Subject: Petrol crop-spraying drone for our members

Hello,

We are a farm machinery co-operative. Our members spray small, steep and wet plots where a tractor can't go, and there is no mains power at the field to charge large batteries. We want an unmanned multirotor crop sprayer that runs on petrol. We would take 60 a year.

It should lift 70 kg in all, including 40 L of spray and its fuel, with thrust of at least 1.3 times the full weight. It should spray at least 7 L/min and work for 25 minutes on one fill of petrol. It has to hold its heading along a row in an 8 m/s side wind. The nozzles will brush the crop now and then, so allow for 20 N sideways at each tip.

Ready to fly, it must stand in a 3.2 m wide bay with the propellers in any position. Four people carry it empty, so please stay under 90 kg. We fill from the ground, so both fillers should be no higher than 1 m. Our spray hose ends in a 75 mm nozzle, which has to go into the filler.

Expect rain, dust, petrol, spray chemicals and 0 to 40 °C. The operator must be able to start and stop it from outside the rotors, with a second stop that doesn't depend on the normal radio link.

Our depots have a drill, a small lathe and hand tools. They should be able to change a complete engine and send the old one away for repair.

We are aiming at a price of about €40,000 each. The builder would be a general engineering firm with machining, sheet metal, welding, moulding and finishing, and the usual foundry, forging, composite, rubber, heat-treatment and electronics suppliers.

Regards,
Machinery manager

# The design

**What the machine must lift**

My empty-mass budget is 70 kg, but the pieces add up to an estimated 80.5 kg, so I size for that. With 70 kg of load the take-off mass is 150.5 kg, or 1,476 N. I aim for 1.5 times this: 2,220 N.

Forty litres of spray and 20 L of petrol (15 kg) use 55 kg of the load. The frame is sized for 430 N at a rotor, where the controller's speed limit holds it.

**One engine at each rotor**

| Choice | Alternative at the brief's limits | Why it loses |
|---|---|---|
| Engine on each rotor | One engine, a generator and electric motors: 51 kW at the rotors needs about 64 kW at 80% efficiency | At about 1 kW/kg the generator set alone weighs 64 kg; six direct power units are estimated at 33 kg |
| Six rotors | Four, with the same 860 mm propeller: 555 N each | 15.6 kW each, 62 kW in all, against 51 kW for six |
| Six rotors | Eight on one ring with the same propeller, 930 mm apart | The ring's radius is 1,215 mm and the span 3.29 m, over the limit |
| Spray tank below the frame | A tank 286 mm high on the upper plate | Its top is at 1.3 m; the filler must be below 1 m |
| Aluminium arms | Carbon tube of the same size | Saves about 2 kg of 150 and costs much more |

Opposite rotors stand 2,000 mm apart, so the span is 2,000 + 860 = 2,860 mm.

**Getting yaw from slow engines**

Throttled engines answer slowly, and their reaction torque alone is a weak yaw control. The front and rear rotors therefore lean 5.5° about their arms. At hover each gives 246 N × sin 5.5° × 1 m = 24 N m, added to about 13 N m of reaction. The price is tip clearance: the two rear rotors lean together, which leaves about 70 mm between their tips.

**The 209 cm³ twin**

At 370 N a rotor takes about 8.5 kW at 4,300 rpm, which is 19 N m. An opposed twin of 60 mm bore and 37 mm stroke has 209 cm³. At 5.7 bar mean pressure it gives 0.57 × 209 / 2π = 19 N m, so the propeller sits directly on the crankshaft.

- **Crank:** pressed together from two shafts, a centre web and two pins, so the rods can have closed eyes and needle cages. It runs in two 6004 bearings and a 6003 below the propeller.
- **Starter:** 13 N m peak through 80:20 teeth gives 52 N m at the crank; compression asks an estimated 39 N m. A sprag clutch lets gear and starter stand still once the engine runs.
- **Throttle:** the servo's 1 N m on a 14 mm lever gives 71 N in the link at mid-stroke and 90 N at the ends. It covers the 75° stroke in 0.1 s.
- **Mount:** four silicone isolators on a 150 mm square carry the engine plate.

**Arms, cage and legs**

Each arm is a 90 × 1 mm tube held by two split clamps between the centre plates. At the outer clamp of a side arm the bending stress is 430 N × 758 mm / 6,150 mm³ = 53 MPa. Beside a 4 mm pin hole it is about three times that, 160 MPa, against a yield of 275 MPa. Fatigue at that hole, from changing thrust and the engine's shaking, has still to be worked out.

Three jig-drilled pin holes let one arm serve all three lean angles. A ring of 35 mm tubes ties the arms together, and bonded legs and rails carry the feet.

**Two liquids under the centre**

The spray tank hangs in a strap below the flat fuel tank. Its floor slopes forward to a sump, which leaves room for the pump under the rear. The pump's 8 L/min at 4 bar is 53 W of hydraulic power from a 120 W motor. Six nozzles pass 1.35 L/min each.

Two lift pumps feed two header tanks, and each header feeds three carburettors, so a tilted main tank doesn't starve an engine at once.

**Pieces and processes at 60 a year**

Sixty machines mean 360 engines and 720 cylinders, but only 60 spray tanks. Cheap tooling decides the large pieces.

| Pieces | Material | Process and what it asks |
|---|---|---|
| Arms, ring, legs, rails, struts | 6061-T6 | Sawn tube; straight pieces, and a drilling jig for the arms' holes |
| Collars and rail nodes | A356 | Investment cast, then bored; angled sockets in one piece |
| Centre plates, walls, beams, servo brackets | 5052-H32 | Laser and brake; inside radii that suit the alloy |
| Engine and lance plates | 7075-T6 | Laser cut, flat |
| Clamps, saddles, crankcases | 6061-T6 | Milled; inside corners to the cutter's radius |
| Cylinders | A356 | Investment cast with fins and ports; bore ground and plated |
| Crank shafts, centre webs | 42CrMo4 | Turned or milled from toughened bar |
| Crankpins, rods | 16MnCr5 | Machined, case hardened and ground |
| Spray, fuel and header tanks | HDPE | Rotationally moulded; even walls and rounded edges |
| Lid | ASA | Vacuum formed; 10° sides |
| Lance clamps | PA12 | Printed from powder |

Propellers, carburettors, filters, ignition, starters, servos, pumps, bearings, seals, isolators and most of the electronics are bought.

**Power, lines and stopping**

Two 22.2 V, 5 Ah batteries hold 222 Wh. The load while spraying is estimated at 185 W, so they last 1.2 hours, longer than the petrol. They are charged on the ground. As the field has no mains, members need charged spares or a charger that runs from a vehicle; neither is included yet, and one must be.

Harness, fuel line and spray hose run inside each arm. The engine's lines come out 50 mm inboard of the crankshaft, clear of its lower nut.

The remote stop has its own receiver and antenna. It cuts the switched supplies, which feed the ignitions and lift pumps and enable the starters and the spray pump. A stop button on the rear wall does the same on the ground.

**Building and changing engines**

1. Press up the crank, close the heated crankcase halves over its bearings, then add nose, plate, cylinders, intake and starter.
2. Bond the tube cage and fit the feet.
3. Slide in the arms, pin them, and clamp them between the centre plates.
4. Hang tanks and pump, then draw in hoses and wires.
5. Fit saddles, lances, engines and silencers.
6. Fit electronics and enclosure, prove both stops, then fit the propellers.

To change an engine, the depot takes off propeller and silencers, parts the lines and undoes four M6 nuts.

**Check against the brief**

| Target | Verdict |
|---|---|
| 70 kg load, thrust 1.3 times weight | 2,220 / 1,476 = 1.50 by calculation; to be tested, as the bought propeller's curve is not known and the engine has yet to show its 5.7 bar |
| 40 L of spray | Met on level ground, about 46 L; missed by about 1 L with the rear 5° low, and by more on a steeper plot, so the manual must tell members to fill it with the rear uphill |
| 7 L/min | Met, 8 L/min at the pump's rating; 7 L/min needs only 3 bar at the nozzles, which leaves 1 bar for the lines |
| 25 minutes | To be tested; 20 L at an estimated 0.7 L/min is about 29 minutes at full power |
| Heading in 8 m/s wind | To be tested |
| 20 N at a nozzle | Met in the metal parts, with about 200 MPa in the lance plate against about 500; the plastic clamps are to be tested |
| 3.2 m bay | Met, 2.86 m |
| Under 90 kg empty | To be weighed; estimated 80.5 kg, over my own 70 kg budget |
| Fillers below 1 m | Met; the higher cap's top is at 852 mm |
| 75 mm hose nozzle | Met; the strainer is 86 mm wide at its narrowest |
| Remote start, separate stop | Met in the layout, with two separate radio links; starting at 0 °C is to be tested |
| Rain, dust, chemicals, 0 to 40 °C | To be tested |
| Engine change at the depot | To be tested |
| €40,000 | Not costed, so made and bought pieces must be priced before release; aluminium tube, moulded tanks and one engine design used six times serve it |

**Trade-offs, and what they leave open**

- The legs are nearly rigid and won't take a 10 cm drop. A hard landing could then tip the machine with its propellers turning, so each foot needs a damped spring or a crushable element, at some cost in weight; its stroke has to be worked out for 1,476 N × (0.1 m + the stroke), which is more than 148 J, and drop-tested.
- The starter needs its stay whenever the engine runs. Even so, a resonance is expected near 4,400 rpm and must be measured. The speed limit is about 4,300 × √(430/370) = 4,640 rpm, so the stay must be made stiff enough to lift the resonance well clear of that, or the starter could break loose in flight; its thickness has to be worked out. The starter's shaking must then be measured from idle up to the limit, as harmonics of the firing strokes can excite it at hover too.
- Torsional vibration of the crank may ask more than the pressed pins hold by friction alone, so they also get retaining compound. The peak torque has to be worked out against the joints' grip, and this goes on the test stand too.
- Silencer heat near gaskets, servos and bearings needs measuring; any that get too hot must have a heat shield.
- The cylinder's deepest fin gaps are hard to cast. If trial castings don't fill cleanly, the gaps must be made wider or shallower and the cooling checked again.

The model that follows doesn't yet include the changes to the feet and the starter's stay. Both hold up its release.

design.py (build123d, millimetres) builds the pieces and their assembly, and ends with product, the parts list, where each made piece names the folder of its shop programs. Its other words: bodies: what moves as one, the first standing still; joins: how the copies of a body hold; joints: a tree, each at 0 in the pose drawn; loops: pins that close a linkage; couples: gears, screws, belts and cables; cables: drawn only; order: each copy with the way it comes from, and how far; show: about six seconds of the product at work; carries: the load of its use; yearly: how many are made in a year; spec: the ratings, loads, sizes and flows of such a product; drives: what moves each axis; tools: tool points with their payload; balances: it walks, flies, swims or balances; tolerances: datums, sizes and fits that matter, by piece. Part 1 of 5:

FILE: design.py
"""Six-rotor petrol crop sprayer: 2,000 mm between opposite rotors, 40 L of spray, one opposed twin on each arm."""

import math
from collections import defaultdict, namedtuple
from functools import cache

from build123d import *


X, Y, Z = Vector(1, 0, 0), Vector(0, 1, 0), Vector(0, 0, 1)
SIDES = (1, -1)
CORNERS = ((1, 1), (-1, 1), (-1, -1), (1, -1))
PITCH = {3: 0.5, 4: 0.7, 5: 0.8, 6: 1, 8: 1.25, 10: 1.5}  # ISO 261 coarse
CLEAR = {3: 3.4, 4: 4.5, 5: 5.5, 6: 6.6, 8: 9}  # ISO 273 medium

# Arms
ARMS = range(6)
ROTOR_R, ARM_Z = 1000, 935
CANT = 5.5  # front and rear rotors lean about their arms, for yaw
CANTS = (0, -CANT, CANT, 0, CANT, -CANT)
ARM_D, ARM_FROM = 90, 120
ARM_WALL, GROMMET_HOLE, LINES_X = 1, 22, -50  # the engine's lines leave the arm well inboard of the crankshaft
CLOCK_PIN, CLOCK_DEPTH = (4, 8), 3  # spring pins set each arm's cant, and its saddles
SPLIT = 0.5  # each half of a clamp stops short of the tube's centre

# Centre frame and enclosure
ROOT_W, ROOT_H, ROOT_T, ROOT_BOLT = 114, 84, 10, 51
ROOT_INNER = 136  # outer face of the inner clamps
ROOT_SIDE, ROOT_CORNER = 242, 369
ROOT_RIM, ROOT_FLOOR = 4, 1.5
CLOCKED_AT = {CANT: ROOT_INNER, 0: ROOT_SIDE, -CANT: ROOT_CORNER}  # the root clamp that carries the pin for each cant
PLATE_T, FLANGE_H, FLANGE_SCREW = 2, 18, 11
BELLY_Z, DECK_Z = ARM_Z - ROOT_H - PLATE_T, ARM_Z + ROOT_H + PLATE_T
HULL_X, HULL_Y, HULL_FRONT, HULL_SIDE = 230, 340, 126, 280
HULL_T, HULL_R, HULL_BOTTOM, HULL_TOP = 1, 6, 845, 1146
END_FLANGE, SIDE_FLANGE = (-100, 100), (85, 205)
END_SCREW_X, SIDE_SCREW_Y, SIDE_WINDOW = 75, 145, 70
LID_T, LID_RIM, LID_TOP, LID_SLOPE = 1.5, 1143, 1216, 10
LID_SCREW_X, LID_SCREW_UP, LID_TAB = 31, 27, (100, 40)
WHIP_AT, WHIP_OUT, WHIP_H = (-240, 1030), 30, 227
MAST_R, MAST_W, MAST_FOOT, MAST_KNUCKLE, MAST_HEAD, MAST_TOP = 476, 22, 76, 193, 231, 326
MAST_SCREW, MAST_JAW, MAST_SLIT = 59, 9, 2
STOP_Z, SWITCH_X, COAX_AT = 1090, 60, (20, 1040)

# Tube cage
LEG_R, RAIL_Z = 624, 480
LEG_X, LEG_Y = LEG_R / 2, LEG_R * math.cos(math.radians(30))
LEG_D, RING_D, RAIL_D, STRUT_D, FOOT_D = 30, 35, 40, 30, 32
LEG_WALL, TIE_WALL, FOOT_WALL, BOND = 2, 1, 3, 0.25  # walls, and the play that the epoxy fills
COLLAR_D, BEAD_D, BEAD_W = 98, 103, 7
CORNER_SPAN, CORNER_AIM = (-22, 62), 34  # along the arm, from the leg
SIDE_R, SIDE_SPAN, SIDE_AIM = 800, (-33, 33), 40
PINCH_Z, PINCH_TOP, PINCH_W, PINCH_HALF, SLIT = 53, 58, 14, 12, 3
SOCKET_WALL, SOCKET_DEPTH, CAST_FILLET = 3, 34, 0.6
CROSS_FLOOR, CORNER_FLOOR, SIDE_FLOOR, LEG_FLOOR, SLEEVE_END = 68, 58, 82, 56, 120  # tube ends, from the arm's axis
NODE_TOP, NODE_BOTTOM, NODE_D, NODE_LEG, NODE_RAIL, NODE_FOOT = 30, -110, 38, -14, 23, -22
FOOT_BOLT_Z, FOOT_SPLAY, FOOT_KNEE, FOOT_LEAN, FOOT_R1, FOOT_R2, FOOT_REACH = 380, 20, 269, 38, 180, 85, 286
SHOE_D, SHOE_L, SHOE_END = 37, 44, 4
STRUT_TOP, STRUT_FOOT = (795, 26, 850), (LEG_X + 48, LEG_Y - 52, RAIL_Z)
EYE_T, EYE_D, EYE_FLAT, EYE_NECK, EYE_PLUG, LUG_T = 10, 20, 26, 38, 28, 15

# Arm tip
MOUNT = 75  # isolators on a square of twice this
SADDLE_T, SADDLE_W, SADDLE_TOP, EAR_UNDER, EAR_END, SCOOP = 16, 114, 83, 66, 87, 50
CAP_BOTTOM, CAP_FLAT, CAP_SHOULDER, CAP_SEAT = -62, 24, -28, -20
COVER_T, COVER_SCREW = 1, (42, 36)
IGNITION_BOX, IGNITION_EDGE = (128, (47, 76), (-36, 52)), 4  # length, faces, heights
IGNITION_Z, IGNITION_SOCKET, LEAD_OUTLET = 30, (28, 64), (-54, 67)
LEAD_HOLE, LEAD_D, LEAD_THROAT = (-54, 74), 12, (6, 55)  # an open notch on the side away from the silencer; its throat's width and heading
LINES_Z, LINE_CLIP = 71, (6, 53)
ISOLATOR_D, ISOLATOR_H = 25, 30
ARM_L = ROTOR_R + MOUNT + SADDLE_T / 2 - ARM_FROM
LANCE_PLATE = (2 * MOUNT + SADDLE_T, 40, 4)
LANCE_TOP = CAP_BOTTOM - LANCE_PLATE[2]
LANCE_D, DROP_D, LANCE_WALL, DROP_WALL, LANCE_THREAD = 20, 18, 0.8, 1, 16
LANCE_FROM, LANCE_SLEEVE, LANCE_TO, DROP_FROM, DROP_TO = -112, -152, -322, -272, -535
COUPLER_SPAN, COUPLER_D, COUPLER_SCREW = (-348, -298), 25, (15, -336)
NOZZLE_STUB, NOZZLE_CAP, NOZZLE_TIP, NOZZLE_SCREW = -548, -608, -651, (20, -524)
NOZZLE_TURNS = (215, 300, 190, 215, 295, 335)  # the way that each nozzle's stub points

# Engine; heights from the arm's axis
ENGINE_Z, STAGGER = 226, 15
BORE, THROW, ROD_L = 60, 18.5, 70  # 209 cm3
CRANK_ANGLES = (115, 55, -55, 65, 5, -5)
ROD_W, BIG_EYE, SMALL_EYE, SHANK_T, OIL_HOLE = 14, (24, 31), (19, 25), 6, 2.5  # eyes: bore and outside
BIG_CAGE, SMALL_CAGE = 13, 13  # widths of the needle cages KZK 18 x 24 and KBK 15 x 19
CRANKPIN_D, PIN_END, WRIST_D, WRIST_L, CLIP = 18, 17, 15, 48, (16, 1.1)  # groove for a DIN 73130 ring
PRESS, HOT_FIT, COOL_FIT, SNUG, RUN = 0.085, 0.05, 0.03, 0.02, 0.03  # fits: crankpins; bearing seats in the crankcase, in cooler aluminium, in steel; running play
WEB_D, WEB_IN, WEB_OUT, MID_WEB = 67, 22.5, 35.5, (30, 15)
JOURNAL_D, SHAFT_THREAD, CRANK_WAIST, CRANK_BORE = 17, 10, 17, (10, 95)
KEY, CLUTCH_KEY, GEAR_KEY = (4, 10, 4), (5, 14, 3), (2, 10, 2)  # DIN 6885: width, length, height
MAIN_BORE, MAIN_D, MAIN_W = 20, 42, 12  # main bearings 6004
BEARING_D, BEARING_W, SEAL_D, SEAL_W = 35, 10, 28, 7  # nose bearing 6003
CHAMBER_D, CHAMBER_H, DRUM_D, DRUM_H, CASE_H, BOSS_D, LUG_H = 70, 36.5, 76, 40, 56, 64, 17
LOWER_BOSS_D, LOWER_LUG_H = 50, 11  # the lower half has no threads in its boss and flange
CASE_FACE, CASE_FLANGE, TIE, TIE_LUG, DOWEL = 42, (72, 96), (28, 48), 16, (17, 42)
DOWEL_D, DOWEL_L, DOWEL_DEPTH, DOWEL_SLOT = 4, 12, 7, 5  # in the upper half, one dowel has a hole and the other a slot that points at it
REGISTER_D, SPIGOT_H, NOSE_PCD, LEAD_IN = 35, 6.5, 52, 0.6  # the spigots' bore is the main bearings' shoulder
O_RING, O_GROOVE = (32, 1.5), (32.6, -4.5, -2.5)  # bore and cord; root and flanks on the nose's spigot
PAD, PAD_BACK, PAD_SCREW, GASKET_T, SPIGOT_D = 80, 23, 26.5, 0.5, BORE + 4
PAD_R, PAD_CROWN = 32, 70  # corners of the cylinder's base, and the pads' width at their far ends
TRANSFER, TRANSFER_REACH, TRANSFER_TOP = (-10, 12), 36.5, 79  # the channel's outer wall, along y and from the axis
TRANSFER_SKEW, TRANSFER_ROOF, BOOST_W, BOOST_ROOF, PORT_WALL = 32, 15, 16, 55, 2.5  # loop scavenging: all three streams aim up the wall opposite the exhaust
INTAKE_FACE, INTAKE_D, INTAKE_SCREW, INTAKE_PAD = 52, 24, 19, (30, 27)
CROWN, SKIRT, RING_AT, RING_W, RING_DEPTH = 18.5, 21.5, 14, 1.3, 2.6  # from the wrist pin
SKIRT_ARCH = (38, 10)  # width, height; under each pin boss, where the webs and the other big end pass
PEG, PEG_ANGLE, PEG_TOP, CROWN_RELIEF = (1, 4), 150, BORE / 2 - 1, 0.1  # the ring's gap stays between the ports; the crown has room to grow
SQUISH = 0.9
BORE_TOP = THROW + ROD_L + CROWN + SQUISH
BARREL_D, BASE_T, PLUG_SEAT, PLUG_ROOM = BORE + 6, 6, 122, 26
ROOF_T, ROOF_D = 5, 46  # the combustion chamber's roof: its rim, and where it joins the head
HEAD_END, HEAD, HEAD_L, HEAD_R, HEAD_EDGE, WELL_D = 148, (100, 115), 28, 17, 4, 86  # the head: a rounded block with a round well for the plug
HEAD_WALL, HEAD_WALL_H, HEAD_BACK, HEAD_FACE = 2, 90, 1.5, 2  # round the air passages that run down through it
FIN_T, FIN_PITCH, FIN_COUNT, FIN_SIZE, FIN_TAPER = 1, 5.5, 12, (94, 108), (4, 5)  # taper: how many fins shrink toward the base, and by how much each
HEAD_FINS, HEAD_FIN_PITCH, HEAD_HOLE, HEAD_HOLE_D = 11, 8, (36, 44), 6
EXHAUST_X, EXHAUST_FACE, EXHAUST_SCREW, EXHAUST_PORT, EXHAUST_BAR = 78, 44, 38, (12, 36), (18, 92)
CAN_Y, CAN_D, CAN_WALL, CAN_SPAN, CAN_CAP_T = 78, 55, 1, (-79, 111), 1
OUTLET_Z, OUTLET_D, OUTLET_SPAN, PILLAR_D, HEADER_T = 87, 32, (97, 148), 13, 11
NOSE_D, NOSE_TOP, NOSE_FLANGE, NOSE_CONE = 42, 366, 5, 28
HUB_Z, HUB_FLANGE, PROP_Z, PROP_T, PROP_BOSS, WASHER_T = NOSE_TOP, 60, 406, 42, 78, 5
HUB_SEAT, HUB_TAPER, HUB_WASHER, NUT_WELL, PROP_PCD, SHAFT_TOP = 23, 1 / 10, 5, 24, 32, 420  # 10 mm pilot and six M5
HUB_DRAW = 0.8  # set on by hand, the hub stands this much high; its nut draws it down the taper
PROP_R, PROP_PITCH = 430, 254  # 34 x 10 inch
BLADE = ((30, 40, 24), (75, 50, 17), (130, 70, 11), (200, 72, 8), (280, 60, 6), (360, 44, 4), (415, 28, 2.5), (PROP_R, 14, 1.5))  # radius, chord, thickness
BED_Z, BED_T = SADDLE_TOP + ISOLATOR_H, 4
BED_TOP = BED_Z + BED_T
PILLAR_H = ENGINE_Z - LOWER_LUG_H - BED_TOP
MODULE, GEAR_TEETH, PINION_TEETH, BACKLASH = 2, 80, 20, 0.3  # 52 N m at the crank against 39 of compression
CLUTCH_TOP, CLUTCH_D, CLUTCH_W, CLUTCH_RING = 100, 40, 12, 24  # sprag clutch CSK17PP
GEAR_LIP, GEAR_T, GEAR_HUB, GEAR_RIM, GEAR_SPOKES = (36, 1.5), 6, 52, 142, (6, 7)  # lip: bore, height; spokes: count, width
TRIGGER_D, TRIGGER_T, TRIGGER_H, MAGNET_R = 62, 4, 6.5, 26
GEAR_TOP, TRIGGER_TOP = CLUTCH_TOP + GEAR_LIP[1], CLUTCH_TOP + TRIGGER_H
SPARK_LEAD = 30  # the magnet passes the pickup this far before top dead centre
PINION_T, PINION_HUB, PINION_PIN, SHAFT_BOTTOM = 8, (18, 18), 13, 70
STARTER_ANGLE, STARTER_D, STARTER_H, STARTER_PILOT, STARTER_SCREW, STARTER_SHAFT = 98, 46, 132, 22, 17, 10
STAY_T, STAY_EDGE, STAY_FORK, STAY_BEND, STAY_SLOPE = 2.5, 6, 17, 55.5, 14  # the stay that holds the starter's tail
STAY_X, STAY_Y, TAIL_SCREW = (-17, 11), 43, 14  # its screws: two in the crankcase's flange, two in the starter's end cap
PRIMER_X, PRIMER_D, PRIMER_H = 8, 24, 36  # on top of the carburettor
REED_L, CARB_L, TRUMPET_D, TRUMPET_FLANGE = 28, 40, 28, (54, 4)
FILTER_Y, FILTER_L, FILTER, FILTER_FLANGE = 186, 68, (92, 130), (50, 84)
FILTER_DROP = 12  # the flange lies this far below the pipe, and the element as far off its flange: down on a canted engine, up on an upright one
FILTER_MOUTH = (36, 56)
THROTTLE_Y, SERVO_Z, LEVER_R, LEVER_X, THROTTLE_SWING = -(INTAKE_FACE + REED_L + CARB_L / 2), 150, 14, 24, 37.5
SERVO_Y, SERVO_FACE, SERVO_HOLES, BRACKET_W, BRACKET_T, BRACKET_SCREW = THROTTLE_Y + 10, 10, (24, 5), 56, 3, (-10, 18)  # standard 40 x 20 servo

# Tanks and pump
TANK_X, TANK_Y, TANK_BOTTOM, TANK_TOP, TANK_R, TANK_WALL = 230, 240, 452, 738, 12, 3
SLOPE_FROM, SLOPE = -60, 40  # the floor rises to the rear
SUMP_Y, SUMP_D, SUMP_BOTTOM, OUTLET_HOLE = -150, 102, 329, 20
SPRAY_NOSE, SPRAY_NECK = (-128, 160, 500, 645, 732), (420, 120, 34, 7)  # x, width, end, underside, top; y, diameter, height, wall
FLOOR_FITTINGS, FITTING_HOLE = (-187, -125), 16
FUEL_X, FUEL_Y, FUEL_TOP = 228, 238, 839
FUEL_NOSE, FUEL_NECK = (110, 90, 440, 751, 787), (395, 50, 60, 4)
PICKUP_AT, VENT_AT, RETURN_AT, SENDER_AT = (120, 205), (40, 190), (0, 172), (-40, 72)  # the two pickups stand in opposite corners
LIFT_AT, LIFT_PUMP, LIFT_SCREW = (185, -125), (30, 60, 34), 18
HEADER_X, HEADER_D, HEADER_H, HEADER_NECK = 291, 90, 149, (50, 22, 2)  # neck: thread, height, pitch
HEAD_ROOF, LINER_T, LINER_FITTED = 20, 2, 1.6  # the neck's rim squeezes the liner before the shoulder nears the plate
HEADER_EAR, HEADER_EAR_H = 51, 7  # its head is screwed to the lower plate
STRAP_W, STRAP_T, STRAP_TOP, STRAP_SCREWS = 32, 5, 842, (803, 830)
BEAM_T, BEAM_BOTTOM, BEAM_FLANGE, BEAM_LIP, BEAM_SCREWS, BEAM_SCREW_Y = 3, 792, (215, 22), 40, (-200, -70, 70, 200), 260
SLOT, SLOT_Z, SLOT_PITCH = (72, 27), 823, 106
BEAM_Y = TANK_Y + STRAP_T
PUMP_UP, PUMP_HOLES, PUMP_FOOT = 235, (40, 36), 4  # up the slope
REST_W, REST_SCREW, REST_REACH, BUFFER_H, REST_T = 18, 26, 100, 8, 8
CHEEK_T, CHEEK_TOP, CHEEK_PLAY = 10, 4, 1  # keeps the spray tank from sliding sideways
RIB_X, RIB_L, RIB_R, RIB_DEPTH = 77, 300, 14, 7  # against warping; the spray tank's ridges key it to the fuel tank's grooves
PAD_SIZE, PAD_X = (30, 100, 15), 175  # foam, squeezed by a third

# Electronics deck
DECK_SLOT, DECK_SLOT_Y, COAX_HOLE = (120, 44), 72, 8
BOARD, BOARD_Y, BOARD_HOLES, BOARD_LIFT = (200, 120, 2), 215, ((-94, 0, 94), (-54, 54)), 8
CHANNEL_PITCH, CHANNEL_Y = 20, -42
CHANNELS = {name: CHANNEL_PITCH * (j - 4) for j, name in enumerate(("left pump", 3, 2, 4, "spray", 5, 1, 0, "right pump"))}  # one for each arm and pump
BOARD_PLUGS = {"inlet": (78, 44), "controller": (24, 44), "stop": (54, 46), "kill": (-54, 46)}  # inlet and controller: one on each side
BATTERY, BATTERY_AT, BAND_W, BAND_T, BAND_SCREW, BAND_TAB = (135, 62, 54), (76, -255), 40, 1.5, 46, (30, 20)
BATTERY_PAD, BATTERY_LIFT = (125, 50, 5), 3.5  # foam, free and squeezed
FUSES_Y, RADIO_AT, KILL_AT = -178, (168, -175), (-165, 170)
SEAL_STRIP, SEAL_SQUEEZE = (12, 6), 2  # foam: width, height
FUEL_BLOCK, RISER_AT = (62, -36), (0, 290)


# ---------------------------------------------------------------- frames

def sin(a):
    return math.sin(math.radians(a))


def cos(a):
    return math.cos(math.radians(a))


def tan(a):
    return math.tan(math.radians(a))


def polar(r, a, z=0):
    return Vector(r * cos(a), r * sin(a), z)


def aim(at, z, x=None):
    """A frame at a point, with its z along a direction."""
    return Location(Plane(Vector(at), x_dir=x, z_dir=Vector(z)))


def arm_at(k):
    return Rot(0, 0, 60 * k) * Pos(0, 0, ARM_Z)


def tip_at(k):
    return arm_at(k) * Pos(ROTOR_R, 0, 0) * Rot(CANTS[k], 0, 0)


def engine_at(k):
    """Every other engine is turned half round, so that its filter faces the low side."""
    return tip_at(k) * Rot(0, 0, 180 * (k % 2))


CROSS_AT = polar(LEG_R + CORNER_AIM, 60)
RING_WAY = Vector(SIDE_R + SIDE_AIM, 0, 0) - CROSS_AT
RING_ANGLE = math.degrees(math.atan2(RING_WAY.Y, RING_WAY.X))
CROSS_L, RING_L = 2 * (CROSS_AT.X - CROSS_FLOOR), RING_WAY.length - CORNER_FLOOR - SIDE_FLOOR
LEG_L = ARM_Z - LEG_FLOOR - RAIL_Z - NODE_LEG
END_RAIL_L, SIDE_RAIL_L = 2 * (LEG_X - NODE_RAIL), 2 * (LEG_Y - NODE_RAIL)
STRUT_WAY = Vector(STRUT_FOOT) - Vector(STRUT_TOP)
STRUT_L = STRUT_WAY.length - 2 * EYE_NECK
STRUT_SIDE = Vector(STRUT_WAY.Y, -STRUT_WAY.X, 0).normalized()  # the axis of both eyes, pointing outward
STARTER_AT = polar(MODULE * (GEAR_TEETH + PINION_TEETH) / 2, STARTER_ANGLE)


# ---------------------------------------------------------------- features

Bore = namedtuple("Bore", "kind d at along depth through pitch", defaults=(False, 0))


def drilled(d, at, along, depth, through=True):
    return Bore("drill", d, Vector(at), Vector(along), depth, through)


def sunk(d, at, along, depth):
    """A flat-bottomed socket or counterbore."""
    return Bore("flat", d, Vector(at), Vector(along), depth)


def reamed(d, at, along, depth, through=True):
    return Bore("ream", d, Vector(at), Vector(along), depth, through)


def tapped(d, at, along, depth, through=False, pitch=None):
    return Bore("tap", d, Vector(at), Vector(along), depth, through, pitch or PITCH[d])


def pilot(hole):
    """Diameter and full depth of the drill that goes first."""
    if hole.kind == "tap":
        return hole.d - hole.pitch, hole.depth + 2 * hole.pitch
    return (round(hole.d - 0.25, 1) if hole.d < 13 else round(hole.d) - 0.25, hole.depth + 1) if hole.kind == "ream" else (hole.d, hole.depth)


def cut_holes(holes):
    for hole in holes:
        rod(hole.d, hole.at - hole.along * 3, hole.at + hole.along * hole.depth, Mode.SUBTRACT)
        if not hole.through and hole.kind != "flat":
            d, depth = pilot(hole)
            turned([(0, 0), (d / 2, 0), (d / 2, depth), (0, depth + d / 2 / tan(59))], Plane(hole.at, z_dir=hole.along), Mode.SUBTRACT)


def outline(points):
    """A face through corners (x, y) or (x, y, radius)."""
    corners, edges = [], []
    for k, p in enumerate(points):
        here, r = Vector(*p[:2]), p[2] if len(p) > 2 else 0
        back, on = ((Vector(*points[j % len(points)][:2]) - here).normalized() for j in (k - 1, k + 1))
        half = math.acos(max(-1, min(1, back.dot(on)))) / 2
        reach = r / math.tan(half)
        corners.append((here + back * reach, here + (back + on).normalized() * (r / math.sin(half) - r) if r else None, here + on * reach))
    for (start, middle, end), following in zip(corners, corners[1:] + corners[:1]):
        if middle is not None:
            edges.append(Edge.make_three_point_arc(start, middle, end))
        if (following[0] - end).length > 1e-6:
            edges.append(Edge.make_line(end, following[0]))
    face = Face(Wire(edges))
    return face if face.normal_at().Z > 0 else -face


def both_sides(half):
    """The corners of an outline that is symmetric about its y axis."""
    return [*half, *((-p[0], *p[1:]) for p in reversed(half) if p[0])]


def rounded(w, h, r=0, x=0, y=0):
    return outline([(x + sx * w / 2, y + sy * h / 2, r) for sx, sy in CORNERS])


def bent(line, t, r):
    """The section of a sheet that lies on the left of a line, with inside radius r."""
    points, near, far = [Vector(*p) for p in line], [], []
    for k, p in enumerate(points):
        ways = [(b - a).normalized() for a, b in zip(points[max(k - 1, 0):k + 1], points[max(k, 1):k + 2])]
        left = Z.cross(ways[0] + ways[-1]).normalized()
        q = p + left * (t / left.dot(Z.cross(ways[0])))
        turn = ways[0].cross(ways[-1]).Z
        radii = (0, 0) if abs(turn) < 1e-9 else (r + t, r) if turn > 0 else (r, r + t)
        near.append((p.X, p.Y, radii[0]))
        far.append((q.X, q.Y, radii[1]))
    return outline(near + far[::-1])


def prism(face, start, end, plane=Plane.XY, mode=Mode.ADD):
    extrude(plane.offset(start) * face, amount=end - start, dir=plane.z_dir, mode=mode)


def block(xs, ys, zs, r=0, mode=Mode.ADD):
    prism(rounded(abs(xs[1] - xs[0]), abs(ys[1] - ys[0]), r, sum(xs) / 2, sum(ys) / 2), min(zs), max(zs), mode=mode)


def rod(d, a, b, mode=Mode.ADD):
    a, b = Vector(a), Vector(b)
    add(Solid.make_cylinder(d / 2, (b - a).length, Plane(a, z_dir=b - a)), mode=mode)


def turned(profile, plane=Plane.XY, mode=Mode.ADD):
    """Revolves corners (radius, height) about the plane's normal."""
    section = Plane(plane.origin, x_dir=plane.x_dir, z_dir=-plane.y_dir) * outline(profile)
    revolve(section, Axis(plane.origin, plane.z_dir), mode=mode)


def lathe_section(outside, inside=None):
    """Closes an outside profile along its bore, or along the axis; both run up the axis."""
    return [*outside, *(reversed(inside) if inside else [(0, outside[-1][1]), (0, outside[0][1])])]


def hexagon(across):
    return outline([tuple(polar(across / 2 / cos(30), 60 * k))[:2] for k in range(6)])


def tube(d, wall, length):
    with BuildPart() as part:
        with BuildSketch():
            Circle(d / 2)
            Circle(d / 2 - wall, mode=Mode.SUBTRACT)
        extrude(amount=length)
    return part.part


def gear_face(teeth):
    """Involute teeth, 20 degrees, one of them on +x."""
    r = MODULE * teeth / 2
    base, root = r * cos(20), r - 1.25 * MODULE
    involute = lambda a: math.tan(a) - a
    half = lambda q: math.degrees((math.pi * MODULE - BACKLASH) / 4 / r + involute(math.radians(20)) - involute(math.acos(min(1, base / q))))
    flank, edges = (root, r - MODULE / 4, r + MODULE), []
    for k in range(teeth):
        a, b = (360 * j / teeth for j in (k, k + 1))
        rise, fall = [polar(q, a - half(q)) for q in flank], [polar(q, a + half(q)) for q in reversed(flank)]
        edges += [Edge.make_three_point_arc(*rise), Edge.make_line(rise[-1], fall[0]), Edge.make_three_point_arc(*fall), Edge.make_line(fall[-1], polar(root, b - half(root)))]
    return Face(Wire(edges))


ALONG_X = Plane.YZ  # sketch x is y, sketch y is z
ALONG_Y = Plane((0, 0, 0), x_dir=-X, z_dir=Y)  # sketch x is -x, sketch y is z


# ---------------------------------------------------------------- centre frame

ROOT_HOLES = [drilled(CLEAR[5], (ROOT_BOLT, ROOT_H, ROOT_T / 2), -Y, ROOT_H - SPLIT), tapped(5, (-ROOT_BOLT, ROOT_H, ROOT_T / 2), -Y, 12), tapped(5, (-ROOT_BOLT, SPLIT, ROOT_T / 2), Y, 16)]
ROOT_PIN_HOLE = drilled(CLOCK_PIN[0], (0, ARM_D / 2, ROOT_T / 2), Y, ROOT_RIM)


def make_root_clamp():
    """Two make a pair: the long screw through each draws on the other."""
    with BuildPart() as part:
        prism(outline(both_sides([(ROOT_W / 2, SPLIT), (ROOT_W / 2, ROOT_H, 2)])), 0, ROOT_T)
        rod(ARM_D, (0, 0, 0), (0, 0, ROOT_T), Mode.SUBTRACT)
        with BuildSketch(Plane.XY.offset(ROOT_FLOOR)) as pocket:
            Rectangle(2 * (ROOT_BOLT - 4.5), ROOT_H - ROOT_RIM, align=(Align.CENTER, Align.MIN))
            Circle(ARM_D / 2 + ROOT_RIM, mode=Mode.SUBTRACT)
            fillet(pocket.vertices(), 5.5)
        extrude(amount=ROOT_T, mode=Mode.SUBTRACT)
        cut_holes([*ROOT_HOLES, ROOT_PIN_HOLE])
    return part.part


def root_faces(k):
    return ROOT_INNER, ROOT_CORNER if k % 3 else ROOT_SIDE


ROOT_BOLTS = [polar(r - ROOT_T / 2, 60 * k) + polar(s * ROOT_BOLT, 60 * k + 90) for k in ARMS for r in root_faces(k) for s in SIDES]
EDGE_X, EDGE_Y = HULL_X - HULL_T - 2 * PLATE_T, HULL_Y - HULL_T - 2 * PLATE_T  # where the flanges' bends begin
WALL_SCREWS = [(Vector(sx * END_SCREW_X, sy * HULL_Y, 0), Y * sy) for sx, sy in CORNERS] + [(Vector(sx * HULL_X, sy * SIDE_SCREW_Y, 0), X * sx) for sx, sy in CORNERS]
CLINCH_HOLE, POST_HOLE = 5.4, 4.2  # self-clinching nut M4 and standoff M3
FLANGE_HOLES = [drilled(CLINCH_HOLE, at - out * HULL_T + Z * (PLATE_T + FLANGE_SCREW), -out, PLATE_T) for at, out in WALL_SCREWS]


def centre_plate(side_reach, side_r):
    """A tab under each root clamp, and six upturned flanges for the walls."""
    half = ROOT_W / 2
    near, far = (polar(ROOT_CORNER + 1, 60) + polar(s * half, 150) for s in (-1, 1))
    quarter = [(side_reach, half, side_r), (EDGE_X, half, 2), (EDGE_X, near.Y - (near.X - EDGE_X) * tan(60), 2), (near.X, near.Y, 2), (far.X, far.Y, 2), (far.X - (far.Y - EDGE_Y) / tan(60), EDGE_Y, 2)]
    with BuildPart() as part:
        prism(outline(both_sides([(x, -y, r) for x, y, r in reversed(quarter)] + quarter)), 0, PLATE_T)
        for turn in (0, 180):
            for edge, plane, spans in ((EDGE_Y, Plane.YZ, [END_FLANGE]), (EDGE_X, Plane.XZ, [SIDE_FLANGE, (-SIDE_FLANGE[1], -SIDE_FLANGE[0])])):
                for span in spans:
                    flange = bent([(edge - 5, 0), (edge + 2 * PLATE_T, 0), (edge + 2 * PLATE_T, PLATE_T + FLANGE_H)], PLATE_T, PLATE_T)
                    prism(flange, *span, Plane(Rot(0, 0, turn) * plane.location))
        cut_holes([drilled(CLEAR[5], at + Z * PLATE_T, -Z, PLATE_T) for at in ROOT_BOLTS] + FLANGE_HOLES)
    return part.part


BOARD_POSTS = [Vector(x, BOARD_Y + y, 0) for x in BOARD_HOLES[0] for y in BOARD_HOLES[1]]
BATTERIES = [Vector(s * BATTERY_AT[0], BATTERY_AT[1], 0) for s in SIDES]
BAND_SCREWS = [at + Y * s * BAND_SCREW for at in BATTERIES for s in SIDES]
DECK_HOLES = [drilled(d, at + Z * PLATE_T, -Z, PLATE_T) for d, spots in ((POST_HOLE, BOARD_POSTS), (CLINCH_HOLE, BAND_SCREWS)) for at in spots]


def make_upper_plate():
    """The bulkhead between the electronics above it and the open, drained bay of the hoses."""
    with BuildPart() as part:
        add(centre_plate(ROOT_SIDE + 1, 2))
        with BuildSketch():
            with GridLocations(0, 2 * DECK_SLOT_Y, 1, 2):
                SlotOverall(*DECK_SLOT)
        extrude(amount=PLATE_T, mode=Mode.SUBTRACT)
        cut_holes(DECK_HOLES)
    return part.part


BEAM_BOLTS = [Vector(x, s * BEAM_SCREW_Y, 0) for s in SIDES for x in BEAM_SCREWS]
BLOCK_SCREWS = [Vector(0, 0, 0), *(Vector(s * FUEL_BLOCK[0], FUEL_BLOCK[1], 0) for s in SIDES)]
LIFT_SCREWS = [Vector(sx * LIFT_AT[0], LIFT_AT[1] + sy * LIFT_SCREW, 0) for sx, sy in CORNERS]


def make_lower_plate():
    with BuildPart() as part:
        add(centre_plate(HEADER_X + HEADER_D / 2, 45))
        with BuildSketch():
            with GridLocations(0, 2 * PICKUP_AT[1] - 16, 1, 2):
                RectangleRounded(320, 84, 15)
            with Locations([(s * LIFT_AT[0], 105) for s in SIDES]):
                RectangleRounded(44, 56, 12)
            with GridLocations(0, 2 * RISER_AT[1] + 12, 1, 2):
                SlotOverall(*DECK_SLOT)
            with Locations((0, 70)):
                RectangleRounded(150, 70, 15)
            with Locations((0, -85)):
                RectangleRounded(130, 54, 15)
            with GridLocations(2 * HEADER_X, 0, 2, 1):
                Circle(HEADER_NECK[0] / 2 + 0.5)
            with GridLocations(2 * HEADER_X, 2 * HEADER_EAR, 2, 2):
                Circle(CLEAR[4] / 2)
        extrude(amount=PLATE_T, mode=Mode.SUBTRACT)
        cut_holes([drilled(CLEAR[5], at + Z * PLATE_T, -Z, PLATE_T) for at in BEAM_BOLTS + BLOCK_SCREWS] + [drilled(CLEAR[4], at + Z * PLATE_T, -Z, PLATE_T) for at in LIFT_SCREWS])
    return part.part


TAB_FOOT = HULL_TOP + 2  # the lid's tab leans in from here
LID_SEAT = HULL_Y + (TAB_FOOT - HULL_TOP) * tan(LID_SLOPE)  # the lid's inside at the top of the walls
LID_OUT = Vector(0, cos(LID_SLOPE), sin(LID_SLOPE))
LID_SCREWS = [Vector(s * LID_SCREW_X, HULL_Y - LID_SCREW_UP * sin(LID_SLOPE), TAB_FOOT + LID_SCREW_UP * cos(LID_SLOPE)) for s in SIDES]


def wall():
    """Half of the enclosure, about +y; its skirts hang between the arms."""
    window_top = DECK_Z + 1.5
    with BuildPart() as part:
        line = [(HULL_X, 0.25), (HULL_X, HULL_SIDE), (HULL_FRONT, HULL_Y), (-HULL_FRONT, HULL_Y), (-HULL_X, HULL_SIDE), (-HULL_X, 0.25)]
        prism(bent(line, HULL_T, HULL_R), HULL_BOTTOM, HULL_TOP)
        tip = (HULL_Y - LID_TAB[1] * sin(LID_SLOPE), TAB_FOOT + LID_TAB[1] * cos(LID_SLOPE))
        prism(bent([(HULL_Y, HULL_TOP - 5), (HULL_Y, TAB_FOOT), tip], HULL_T, HULL_R), -LID_TAB[0] / 2, LID_TAB[0] / 2, ALONG_X)
        for s in SIDES:
            block((s * (HULL_FRONT - 6), s * (HULL_X + 1)), (HULL_SIDE - 8, HULL_Y + 1), (HULL_BOTTOM, window_top), mode=Mode.SUBTRACT)
            block((s * (HULL_X - 2), s * (HULL_X + 1)), (0, SIDE_WINDOW), (HULL_BOTTOM, window_top), mode=Mode.SUBTRACT)
        levels = (BELLY_Z + PLATE_T + FLANGE_SCREW, DECK_Z + FLANGE_SCREW)
        cut_holes([drilled(CLEAR[4], at + Z * z, -out, 2) for at, out in WALL_SCREWS if at.Y > 0 for z in levels])
        cut_holes([drilled(CLINCH_HOLE, at, -LID_OUT, 2) for at in LID_SCREWS])
    return part.part


def make_front_wall():
    with BuildPart() as part:
        add(wall())
        cut_holes([drilled(6.5, (s * HULL_X, -WHIP_AT[0], WHIP_AT[1]), -X * s, 2) for s in SIDES])  # the antennas' bulkheads
    return part.part


def make_rear_wall():
    with BuildPart() as part:
        add(wall())
        cut_holes([drilled(16.2, (x, HULL_Y, STOP_Z), -Y, 2) for x in (0, SWITCH_X)])  # 16 mm stop button and main switch
        cut_holes([drilled(COAX_HOLE, (s * HULL_X, *COAX_AT), -X * s, 2) for s in SIDES])
    return part.part


def hull_plan(out, r=0):
    """The walls' outside seen from above, grown by a distance."""
    quarter = [(HULL_X + out, HULL_SIDE + out * tan(30), r), (HULL_FRONT + out * tan(15), HULL_Y + out, r)]
    return outline(both_sides([(x, -y, r) for x, y, r in reversed(quarter)] + quarter))


def lid_form(skin, bottom=LID_RIM):
    """The lid's inside, or with skin its outside, as a solid."""
    plan = Pos(0, 0, bottom) * hull_plan(LID_SEAT - HULL_Y - (bottom - HULL_TOP) * tan(LID_SLOPE) + skin / cos(LID_SLOPE))
    with BuildPart() as part:
        extrude(plan, amount=LID_TOP - LID_T + skin - bottom, dir=Z, taper=LID_SLOPE)
        fillet([e for e in part.edges() if abs((e @ 0).Z - (e @ 1).Z) > 1], HULL_R + HULL_T + skin)
        fillet(part.edges().group_by(Axis.Z)[-1], HULL_R + skin)
    return part.part


LID_HOLES = [drilled(CLEAR[4], Vector(at.X, s * at.Y, at.Z) + Vector(0, s * LID_OUT.Y, LID_OUT.Z) * LID_T, Vector(0, -s * LID_OUT.Y, -LID_OUT.Z), LID_T + 0.5) for s in SIDES for at in LID_SCREWS]


def make_lid():
    with BuildPart() as part:
        add(lid_form(LID_T))
        add(lid_form(0, LID_RIM - 1), mode=Mode.SUBTRACT)
        cut_holes(LID_HOLES)
    return part.part


# ---------------------------------------------------------------- arms and tube cage

def arm_hole(d, r, turn=0):
    """At a distance from the robot's centre, turned from the arm's top toward +y."""
    out = Vector(0, sin(turn), cos(turn))
    return drilled(d, X * (r - ARM_FROM) + out * (ARM_D / 2), -out, 5)


ARM_HOLES = [arm_hole(GROMMET_HOLE, ROTOR_R + LINES_X), arm_hole(GROMMET_HOLE, ROTOR_R, 180), *(arm_hole(CLOCK_PIN[0] + 0.1, ROTOR_R + s * MOUNT) for s in SIDES),
             *(arm_hole(CLOCK_PIN[0] + 0.1, r - ROOT_T / 2, cant) for cant, r in CLOCKED_AT.items())]


def make_arm():
    with BuildPart() as part:
        with BuildSketch(ALONG_X):
            Circle(ARM_D / 2)
            Circle(ARM_D / 2 - ARM_WALL, mode=Mode.SUBTRACT)
        extrude(amount=ARM_L)
        cut_holes(ARM_HOLES)
    return part.part


Socket = namedtuple("Socket", "d at way floor mouth")  # for a tube of d, from a point on the arm's axis


def corner_sockets(hand):
    aimed = Vector(CORNER_AIM, 0, 0)
    return [Socket(RING_D, aimed, polar(1, 120 * hand), CROSS_FLOOR, CROSS_FLOOR + SOCKET_DEPTH),
            Socket(RING_D, aimed, polar(1, (RING_ANGLE - 60) * hand), CORNER_FLOOR, CORNER_FLOOR + SOCKET_DEPTH),
            Socket(LEG_D, Vector(0, 0, 0), -Z, LEG_FLOOR, SLEEVE_END)]


SIDE_SOCKETS = [Socket(RING_D, Vector(SIDE_AIM, 0, 0), polar(1, s * (RING_ANGLE + 180)), SIDE_FLOOR, SIDE_FLOOR + SOCKET_DEPTH) for s in SIDES]


def pinch_places(span):
    return span[0] + PINCH_W / 2 + 6, span[1] - PINCH_W / 2 - 6


def socket_holes(sockets):
    return [sunk(s.d + BOND, s.at + s.way * s.mouth, -s.way, s.mouth - s.floor) for s in sockets]


def pinch_holes(span):
    jaw = PINCH_HALF - SLIT / 2
    return [hole for x in pinch_places(span) for hole in (drilled(CLEAR[5], (x, -PINCH_HALF, PINCH_Z), Y, jaw), tapped(5, (x, PINCH_HALF, PINCH_Z), -Y, jaw, True))]


def inside_corners(shape):
    faces = defaultdict(list)
    for face in shape.faces():
        for edge in face.edges():
            faces[edge].append(face.normal_at(edge @ 0.5))
    return [edge for edge, (a, *b) in faces.items() if b and a.dot(b[0]) < 0.98 and shape.is_inside(edge @ 0.5 + (a - b[0]).normalized() * 0.05)]


def collar_outside(span, sockets, lug=None):
    """A beaded ring with two pinch lugs and its sockets, before it is bored and slit."""
    with BuildPart() as part:
        rod(COLLAR_D, (span[0], 0, 0), (span[1], 0, 0))
        for x in (span[0], (sum(span) - BEAD_W) / 2, span[1] - BEAD_W):
            rod(BEAD_D, (x, 0, 0), (x + BEAD_W, 0, 0))
        for x in pinch_places(span):
            prism(outline([(x - PINCH_W / 2, 40), (x + PINCH_W / 2, 40), (x + PINCH_W / 2, PINCH_TOP, 5), (x - PINCH_W / 2, PINCH_TOP, 5)]), -PINCH_HALF, PINCH_HALF, Plane.XZ)
        for s in sockets:
            rod(s.d + 2 * SOCKET_WALL + 1, s.at + s.way * 30, s.at + s.way * s.mouth)
        if lug:
            prism(lug, STRUT_TOP[2] - ARM_Z - 14, -30)
        fillet(inside_corners(part.part), CAST_FILLET)
    return part.part


def collar(outside, span, sockets, holes=()):
    with BuildPart() as part:
        add(outside)
        turned([(0, span[0] - 40), (ARM_D / 2 + 0.6, span[0] - 40), (ARM_D / 2 + 0.6, span[0]), (ARM_D / 2, span[0] + 0.6), (ARM_D / 2, span[1] - 0.6), (ARM_D / 2 + 0.6, span[1]), (ARM_D / 2 + 0.6, span[1] + 40), (0, span[1] + 40)], ALONG_X, Mode.SUBTRACT)
        for s in sockets:
            rod(s.d - 3, s.at, s.at + s.way * s.mouth, Mode.SUBTRACT)
        block((span[0] - 1, span[1] + 1), (-SLIT / 2, SLIT / 2), (30, PINCH_TOP + 1), mode=Mode.SUBTRACT)
        cut_holes([*socket_holes(sockets), *pinch_holes(span), *holes])
    return part.part


def make_right_collar():
    return collar(collar_outside(CORNER_SPAN, corner_sockets(1)), CORNER_SPAN, corner_sockets(1))


def make_left_collar():
    return collar(collar_outside(CORNER_SPAN, corner_sockets(-1)), CORNER_SPAN, corner_sockets(-1))


def flipped(v, sx, sy):
    v = Vector(v)
    return Vector(sx * v.X, sy * v.Y, v.Z)


STRUT_SEAT = Vector(STRUT_TOP) - Vector(SIDE_R, 0, ARM_Z) - STRUT_SIDE * (EYE_T / 2)
STRUT_RUN = Vector(STRUT_WAY.X, STRUT_WAY.Y, 0).normalized()
SIDE_LUG_HOLES = [tapped(8, flipped(STRUT_SEAT, 1, s), -flipped(STRUT_SIDE, 1, s), 17) for s in SIDES]


def side_collar_outside():
    heel, apex = STRUT_SEAT + STRUT_RUN * 12, STRUT_SEAT - STRUT_RUN * (STRUT_SEAT.Y / STRUT_RUN.Y)
    back = heel - STRUT_SIDE * 21
    lug = outline([(apex.X, 0, 5), (heel.X, heel.Y, 2), (back.X, back.Y, 4), (back.X, -back.Y, 4), (heel.X, -heel.Y, 2)])
    return collar_outside(SIDE_SPAN, SIDE_SOCKETS, lug)


def make_side_collar():
    return collar(side_collar_outside(), SIDE_SPAN, SIDE_SOCKETS, SIDE_LUG_HOLES)


def node_sockets(hand):
    """About the rear right leg; the other hand is its mirror in y."""
    rails = [Socket(RAIL_D, Vector(0, 0, 0), way, NODE_RAIL, NODE_RAIL + SOCKET_DEPTH) for way in (-X, -Y * hand)]
    return [*rails, Socket(LEG_D, Vector(0, 0, 0), Z, NODE_LEG, NODE_TOP), Socket(FOOT_D, Vector(0, 0, 0), -Z, -NODE_FOOT, -NODE_BOTTOM)]


NODE_SEAT = Vector(STRUT_FOOT) - Vector(LEG_X, LEG_Y, RAIL_Z) - STRUT_SIDE * (EYE_T / 2)
FOOT_BOSS = NODE_D / 2 + 2


def node_holes(hand):
    out = polar(1, FOOT_SPLAY * hand)
    return [tapped(8, flipped(NODE_SEAT, 1, hand), -flipped(STRUT_SIDE, 1, hand), LUG_T, True),
            drilled(CLEAR[5], out * FOOT_BOSS + Z * (FOOT_BOLT_Z - RAIL_Z), -out, 2 * FOOT_BOSS)]


def node_outside(hand):
    with BuildPart() as part:
        waist = RAIL_D / 2 + SOCKET_WALL + 1
        turned(lathe_section([(NODE_D / 2, NODE_BOTTOM), (NODE_D / 2, -50), (waist, -30), (waist, NODE_TOP - 6), (NODE_D / 2, NODE_TOP)]))
        for s in node_sockets(hand)[:2]:
            rod(s.d + 2 * SOCKET_WALL, s.at, s.way * s.mouth)
        side, run = flipped(STRUT_SIDE, 1, hand), flipped(STRUT_RUN, 1, hand)
        gusset = outline([(-31, 3, 11), (58, 27), (58, -44)])
        prism(gusset, *sorted((0, -LUG_T * side.dot(run.cross(Z)))), Plane(flipped(NODE_SEAT, 1, hand), x_dir=run, z_dir=run.cross(Z)))
        prism(rounded(2 * FOOT_BOSS, 13, 1), NODE_BOTTOM, -35, Plane(Rot(0, 0, FOOT_SPLAY * hand)))  # flats for the foot's bolt
    return part.part


def node(hand):
    with BuildPart() as part:
        add(node_outside(hand))
        rod(LEG_D - 3, (0, 0, NODE_BOTTOM), (0, 0, NODE_TOP), Mode.SUBTRACT)
        for s in node_sockets(hand)[:2]:
            rod(s.d - 3, s.way * (s.floor - 4), s.way * s.mouth, Mode.SUBTRACT)
        cut_holes([*socket_holes(node_sockets(hand)), *node_holes(hand)])
    return part.part


def make_right_node():
    return node(1)


def make_left_node():
    return node(-1)


def make_cross_tube():
    return tube(RING_D, TIE_WALL, CROSS_L)


def make_ring_tube():
    return tube(RING_D, TIE_WALL, RING_L)

def make_leg():
    return tube(LEG_D, LEG_WALL, LEG_L)


def make_end_rail():
    return tube(RAIL_D, TIE_WALL, END_RAIL_L)


def make_side_rail():
    return tube(RAIL_D, TIE_WALL, SIDE_RAIL_L)


def make_strut():
    return tube(STRUT_D, TIE_WALL, STRUT_L)


EYE_PLUG_R = STRUT_D / 2 - TIE_WALL - 0.1
EYE_OUTSIDE = [(EYE_D / 2 - 3, -EYE_D / 2), (EYE_D / 2, 3 - EYE_D / 2), (EYE_D / 2, EYE_FLAT), (STRUT_D / 2, EYE_NECK - 3), (STRUT_D / 2, EYE_NECK), (EYE_PLUG_R, EYE_NECK), (EYE_PLUG_R, EYE_NECK + EYE_PLUG - 1), (EYE_PLUG_R - 1, EYE_NECK + EYE_PLUG)]
EYE_HOLES = [drilled(8.2, (0, EYE_T / 2, 0), -Y, EYE_T)]
EYE_HOLLOW = sunk(22, (0, 0, EYE_NECK + EYE_PLUG), -Z, EYE_PLUG + 2)


def make_strut_eye():
    with BuildPart() as part:
        turned(lathe_section(EYE_OUTSIDE))
        for s in SIDES:
            block((-EYE_D, EYE_D), (s * EYE_T / 2, s * EYE_D), (-EYE_D, EYE_FLAT - 1), mode=Mode.SUBTRACT)
        cut_holes([*EYE_HOLES, EYE_HOLLOW])
    return part.part


FOOT_TOP, TOE_Z = RAIL_Z + NODE_FOOT, SHOE_D / 2
FOOT_LINE = [(0, FOOT_TOP), (0, FOOT_KNEE), ((FOOT_KNEE - TOE_Z) * tan(FOOT_LEAN), TOE_Z), (FOOT_REACH, TOE_Z)]


def make_foot():
    with BuildPart() as part:
        with BuildLine(mode=Mode.PRIVATE) as path:
            knee, heel = FOOT_R1 * tan(FOOT_LEAN / 2), FOOT_R2 * tan(45 - FOOT_LEAN / 2)
            shin = Vector(sin(FOOT_LEAN), -cos(FOOT_LEAN))
            top, a, b, toe = (Vector(*p) for p in FOOT_LINE)
            Line(top, a + Y * knee)
            TangentArc(a + Y * knee, a + shin * knee, tangent=-Y)
            Line(a + shin * knee, b - shin * heel)
            TangentArc(b - shin * heel, b + X * heel, tangent=shin)
            Line(b + X * heel, toe)
        with BuildSketch(Plane.XY.offset(FOOT_TOP)):
            Circle(FOOT_D / 2)
            Circle(FOOT_D / 2 - FOOT_WALL, mode=Mode.SUBTRACT)
        sweep(path=Plane.XZ * path.wire())
        cut_holes([drilled(CLEAR[5], (FOOT_D / 2, 0, FOOT_BOLT_Z), -X, FOOT_D + 1)])
    return part.part


MAST_HOLES = [sunk(14.25, (0, 0, MAST_FOOT), -Z, 24), drilled(CLEAR[4], (0, MAST_SCREW, MAST_JAW), -Z, 2 * MAST_JAW)]


def make_mast_clamp():
    """A slit ring with a socket for the satellite antenna's mast."""
    with BuildPart() as part:
        with BuildSketch(ALONG_X) as section:
            Circle(COLLAR_D / 2)
            add(rounded(MAST_W - 2, MAST_FOOT, 2, 0, MAST_FOOT / 2))
            add(rounded(MAST_SCREW + 6, 2 * MAST_JAW, 1.5, (MAST_SCREW + 6) / 2))
            fillet(section.vertices().filter_by(lambda v: abs(Vector(v).length - COLLAR_D / 2) < 1e-3 and v.X * v.Y), 5.5)
            Circle(ARM_D / 2, mode=Mode.SUBTRACT)
        extrude(amount=MAST_W / 2, both=True)
        block((-MAST_W, MAST_W), (0, COLLAR_D), (-MAST_SLIT / 2, MAST_SLIT / 2), mode=Mode.SUBTRACT)
        cut_holes(MAST_HOLES)
    return part.part


# ---------------------------------------------------------------- arm tips and lances

ACROSS = Plane((-SADDLE_T / 2, 0, 0), x_dir=Y, z_dir=X)
SADDLE_HOLES = [hole for s in SIDES for hole in (
    tapped(5, (0, s * ROOT_BOLT, SPLIT), Z, 12),
    tapped(6, (0, s * MOUNT, SADDLE_TOP), -Z, SADDLE_TOP - EAR_UNDER, True),
    tapped(4, (0, s * SADDLE_W / 2, IGNITION_Z), -Y * s, 8),
    tapped(4, (SADDLE_T / 2, s * COVER_SCREW[0], COVER_SCREW[1] + 4), -X, SADDLE_T, True))] + [drilled(CLOCK_PIN[0], (0, 0, SCOOP), -Z, SCOOP - ARM_D / 2 + 0.5)]
SADDLE_POCKET, SADDLE_FLOOR = ((56, 61), (64, 74), 9.5), 2  # middle, end and width of a slot in the inboard face of each ear


def make_saddle():
    half = [(SADDLE_W / 2, SPLIT), (SADDLE_W / 2, SCOOP, 7), (MOUNT - 8, EAR_UNDER, 7), (EAR_END, EAR_UNDER, 3), (EAR_END, SADDLE_TOP, 1.5), (MOUNT - 14, SADDLE_TOP, 2), (38, SCOOP, 12)]
    with BuildPart() as part:
        prism(outline(both_sides(half)), 0, SADDLE_T, ACROSS)
        rod(ARM_D, (-SADDLE_T, 0, 0), (SADDLE_T, 0, 0), Mode.SUBTRACT)
        middle, end, width = SADDLE_POCKET
        with BuildSketch(ACROSS):
            SlotCenterPoint(middle, end, width)
            mirror(about=Plane.YZ)
        extrude(amount=SADDLE_T - SADDLE_FLOOR, mode=Mode.SUBTRACT)
        cut_holes(SADDLE_HOLES)
    return part.part


CAP_HOLES = [*(hole for s in SIDES for hole in (drilled(CLEAR[5], (0, s * ROOT_BOLT, -SPLIT), -Z, -CAP_SEAT), sunk(9.5, (0, s * ROOT_BOLT, CAP_SHOULDER - 12), Z, CAP_SEAT - CAP_SHOULDER + 12))),
             tapped(5, (0, 0, CAP_BOTTOM), Z, 9)]
CAP_HALF = [(CAP_FLAT, CAP_BOTTOM, 4), (SADDLE_W / 2, CAP_SHOULDER, 4)]
CAP_POCKET, CAP_POCKET_SPAN, CAP_FLOOR = (52.5, 9), (12, 48), 2  # radius, width; degrees from the bottom


def make_saddle_cap():
    with BuildPart() as part:
        prism(outline(both_sides([*CAP_HALF, (SADDLE_W / 2, -SPLIT)])), 0, SADDLE_T, ACROSS)
        rod(ARM_D, (-SADDLE_T, 0, 0), (SADDLE_T, 0, 0), Mode.SUBTRACT)
        with BuildSketch(ACROSS.offset(CAP_FLOOR)):
            for s in SIDES:
                SlotArc(Edge.make_circle(CAP_POCKET[0], Plane.XY, *sorted(270 + s * a for a in CAP_POCKET_SPAN)), CAP_POCKET[1])
        extrude(amount=SADDLE_T, mode=Mode.SUBTRACT)
        cut_holes(CAP_HOLES)
    return part.part


def make_tip_cover():
    with BuildPart() as part:
        prism(outline(both_sides([(CAP_FLAT - 2, CAP_BOTTOM + 3, 4), (SADDLE_W / 2 - 4, CAP_SHOULDER, 4), (SADDLE_W / 2 - 4, SCOOP - 4, 4), (36, SCOOP + 10, 4)])), 0, COVER_T)
        with Locations([(s * COVER_SCREW[0], COVER_SCREW[1] + 4, COVER_T) for s in SIDES]):
            Hole(CLEAR[4] / 2)
    return part.part


def make_lance_plate():
    with BuildPart() as part:
        with BuildSketch():
            RectangleRounded(*LANCE_PLATE[:2], 6)
            Circle(LANCE_THREAD / 2 + 0.25, mode=Mode.SUBTRACT)
            with GridLocations(2 * MOUNT, 0, 2, 1):
                Circle(CLEAR[5] / 2, mode=Mode.SUBTRACT)
            with GridLocations(MOUNT + 9, 0, 2, 1):
                RectangleRounded(46, 24, 8, mode=Mode.SUBTRACT)
        extrude(amount=LANCE_PLATE[2])
    return part.part


SOCKET_STUB = LANCE_PLATE[2] + 6
SOCKET_OUTSIDE = [(11.2, LANCE_SLEEVE), (12, LANCE_SLEEVE + 0.8), (12, LANCE_FROM + 7), (9, LANCE_FROM + 11), (9, LANCE_TOP - 4), (17, LANCE_TOP - 4), (17, LANCE_TOP), (LANCE_THREAD / 2, LANCE_TOP), (LANCE_THREAD / 2, LANCE_TOP + SOCKET_STUB - 0.8), (LANCE_THREAD / 2 - 0.8, LANCE_TOP + SOCKET_STUB)]
SOCKET_INSIDE = [((LANCE_D + BOND) / 2, LANCE_SLEEVE), ((LANCE_D + BOND) / 2, LANCE_FROM), (5.5, LANCE_FROM), (5.5, LANCE_TOP + SOCKET_STUB)]


def make_lance_socket():
    with BuildPart() as part:
        turned(lathe_section(SOCKET_OUTSIDE, SOCKET_INSIDE))
    return part.part


def make_lance_tube():
    return tube(LANCE_D, LANCE_WALL, LANCE_FROM - LANCE_TO)


def make_drop_tube():
    return tube(DROP_D, DROP_WALL, DROP_FROM - DROP_TO)


def make_lance_clamp():
    """Bonded to the lance tube; its slit lower half grips the drop tube."""
    x, z = COUPLER_SCREW
    with BuildPart() as part:
        rod(COUPLER_D, (0, 0, COUPLER_SPAN[0]), (0, 0, COUPLER_SPAN[1]))
        block((0, x + 6), (-7, 7), (z - 9, z + 9), 2)
        cut_holes([sunk(LANCE_D + 0.4, (0, 0, COUPLER_SPAN[1]), -Z, COUPLER_SPAN[1] - LANCE_TO), drilled(DROP_D, (0, 0, LANCE_TO), -Z, 40), drilled(CLEAR[4], (x, 7, z), -Y, 14)])
        block((0, x + 7), (-1, 1), (COUPLER_SPAN[0], LANCE_TO - 1), mode=Mode.SUBTRACT)
    return part.part


# ---------------------------------------------------------------- engine

def transfer_face(wall=0):
    """Both transfer channels seen along the bore, with the exhaust to +x."""
    reach, root, r = TRANSFER_REACH + wall, 20, 3.5 + wall
    sides = [(y + s * wall / cos(TRANSFER_SKEW), s) for y, s in zip(TRANSFER, (-1, 1))]
    return outline([(y + (z - TRANSFER_REACH) * tan(TRANSFER_SKEW), s * up * z, r * (z == reach)) for y, s in sides for up, z in ((-1, reach), (-1, root), (1, root), (1, reach))])


def boost_face(wall=0):
    return rounded(TRANSFER_REACH + wall, BOOST_W + 2 * wall, 3.5 + wall, -(TRANSFER_REACH + wall) / 2)


def port_face():
    """The opening under a cylinder, with the mouths of its three channels."""
    with BuildSketch() as port:
        Circle(SPIGOT_D / 2 + 0.05)
        add([transfer_face(), boost_face()])
    return port.sketch


PORT_FLOOR, MAIN_SEAT = PAD_BACK + 3, MAIN_D - HOT_FIT  # still tight at 120 C
PORT_THROAT = (52, 2 * (CHAMBER_H - STAGGER), 4.5)  # blunts the edge between the port's floor and the chamber
STAY_FEET = [Vector(x, STAY_Y, 0) for x in STAY_X]


def case_holes(upper):
    """Both halves are drawn with the joint face down; the lower one is turned over about y."""
    hand, lug = (1, LUG_H) if upper else (-1, LOWER_LUG_H)
    holes = [tapped(6, (sx * TIE[0], sy * TIE[1], 0), Z, lug, True) if upper else drilled(CLEAR[6], (sx * TIE[0], sy * TIE[1], 0), Z, lug) for sx, sy in CORNERS]
    holes += [reamed(DOWEL_D, (s * hand * DOWEL[0], s * DOWEL[1], 0), Z, DOWEL_DEPTH, False) for s in SIDES if s > 0 or not upper]
    holes += [tapped(5, (sx * CASE_FACE, sy * PAD_SCREW, PAD_SCREW + sx * STAGGER), -X * sx, 11) for sx, sy in CORNERS]
    holes += [tapped(5, (0, -INTAKE_FACE, INTAKE_SCREW), Y, 10)]
    holes += [tapped(4, at + Z * lug, -Z, 10) for at in STAY_FEET if upper]
    return holes + [tapped(4, polar(NOSE_PCD / 2, 45 + 90 * k, CASE_H), -Z, 9) for k in range(4) if upper]


def case_half(upper):
    boss, lug = (BOSS_D, LUG_H) if upper else (LOWER_BOSS_D, LOWER_LUG_H)
    with BuildPart() as part:
        rod(DRUM_D, (0, 0, 0), (0, 0, DRUM_H))
        rod(boss, (0, 0, 0), (0, 0, CASE_H))
        prism(rounded(*CASE_FLANGE, 7), 0, lug)
        for s in SIDES:
            prism(rounded(TIE_LUG, 2 * TIE[1] + TIE_LUG, TIE_LUG / 2, s * TIE[0]), 0, lug)
            block((s * PAD_BACK, s * CASE_FACE), (-PAD / 2, PAD / 2), (0, DRUM_H if s > 0 else lug))
            block((s * PAD_BACK, s * CASE_FACE), (-PAD_CROWN / 2, PAD_CROWN / 2), (0, PAD / 2 + s * STAGGER))
        block((-INTAKE_PAD[0] / 2, INTAKE_PAD[0] / 2), (-INTAKE_FACE, 0), (0, INTAKE_PAD[1]))
        blend_steps(part, lug)
        seat, register, shoulder = MAIN_SEAT / 2, REGISTER_D / 2, CHAMBER_H + MAIN_W
        turned(lathe_section([(CHAMBER_D / 2, 0), (CHAMBER_D / 2, CHAMBER_H), (seat + LEAD_IN, CHAMBER_H), (seat, CHAMBER_H + LEAD_IN), (seat, shoulder), (register, shoulder), (register, CASE_H - LEAD_IN), (register + LEAD_IN, CASE_H)]), mode=Mode.SUBTRACT)
        for s in SIDES:
            prism(Pos(0, s * STAGGER) * Rot(0, 0, 0 if (s > 0) == upper else 180) * port_face(), *sorted((s * PORT_FLOOR, s * CASE_FACE)), ALONG_X, Mode.SUBTRACT)
            prism(rounded(*PORT_THROAT, 0, s * STAGGER), *sorted((s * PAD_BACK, s * PORT_FLOOR)), ALONG_X, Mode.SUBTRACT)
        rod(INTAKE_D, (0, -INTAKE_FACE, 0), (0, 0, 0), Mode.SUBTRACT)
        cut_holes(case_holes(upper))
        if upper:
            with BuildSketch(Plane(-Vector(DOWEL), x_dir=DOWEL, z_dir=Z)):
                SlotOverall(DOWEL_SLOT, DOWEL_D)
            extrude(amount=DOWEL_DEPTH, mode=Mode.SUBTRACT)
    return part.part


CASE_BLEND = 6.5  # inside corners of the crankcase's outside


def blend_steps(part, lug):
    """Fills each inside corner between the steps of the case to the cutter's radius."""
    for top in (lug, PAD / 2 - STAGGER, INTAKE_PAD[1], DRUM_H, PAD / 2 + STAGGER):
        level = Pos(0, 0, 0.5 - top) * (part.part & (Pos(0, 0, top - 0.5) * rounded(200, 200))).faces()[0]
        grown = level.outer_wire().offset_2d(CASE_BLEND).offset_2d(-CASE_BLEND)
        prism(Face(grown), 0, top)


def make_upper_crankcase():
    return case_half(True)


def make_lower_crankcase():
    return case_half(False)
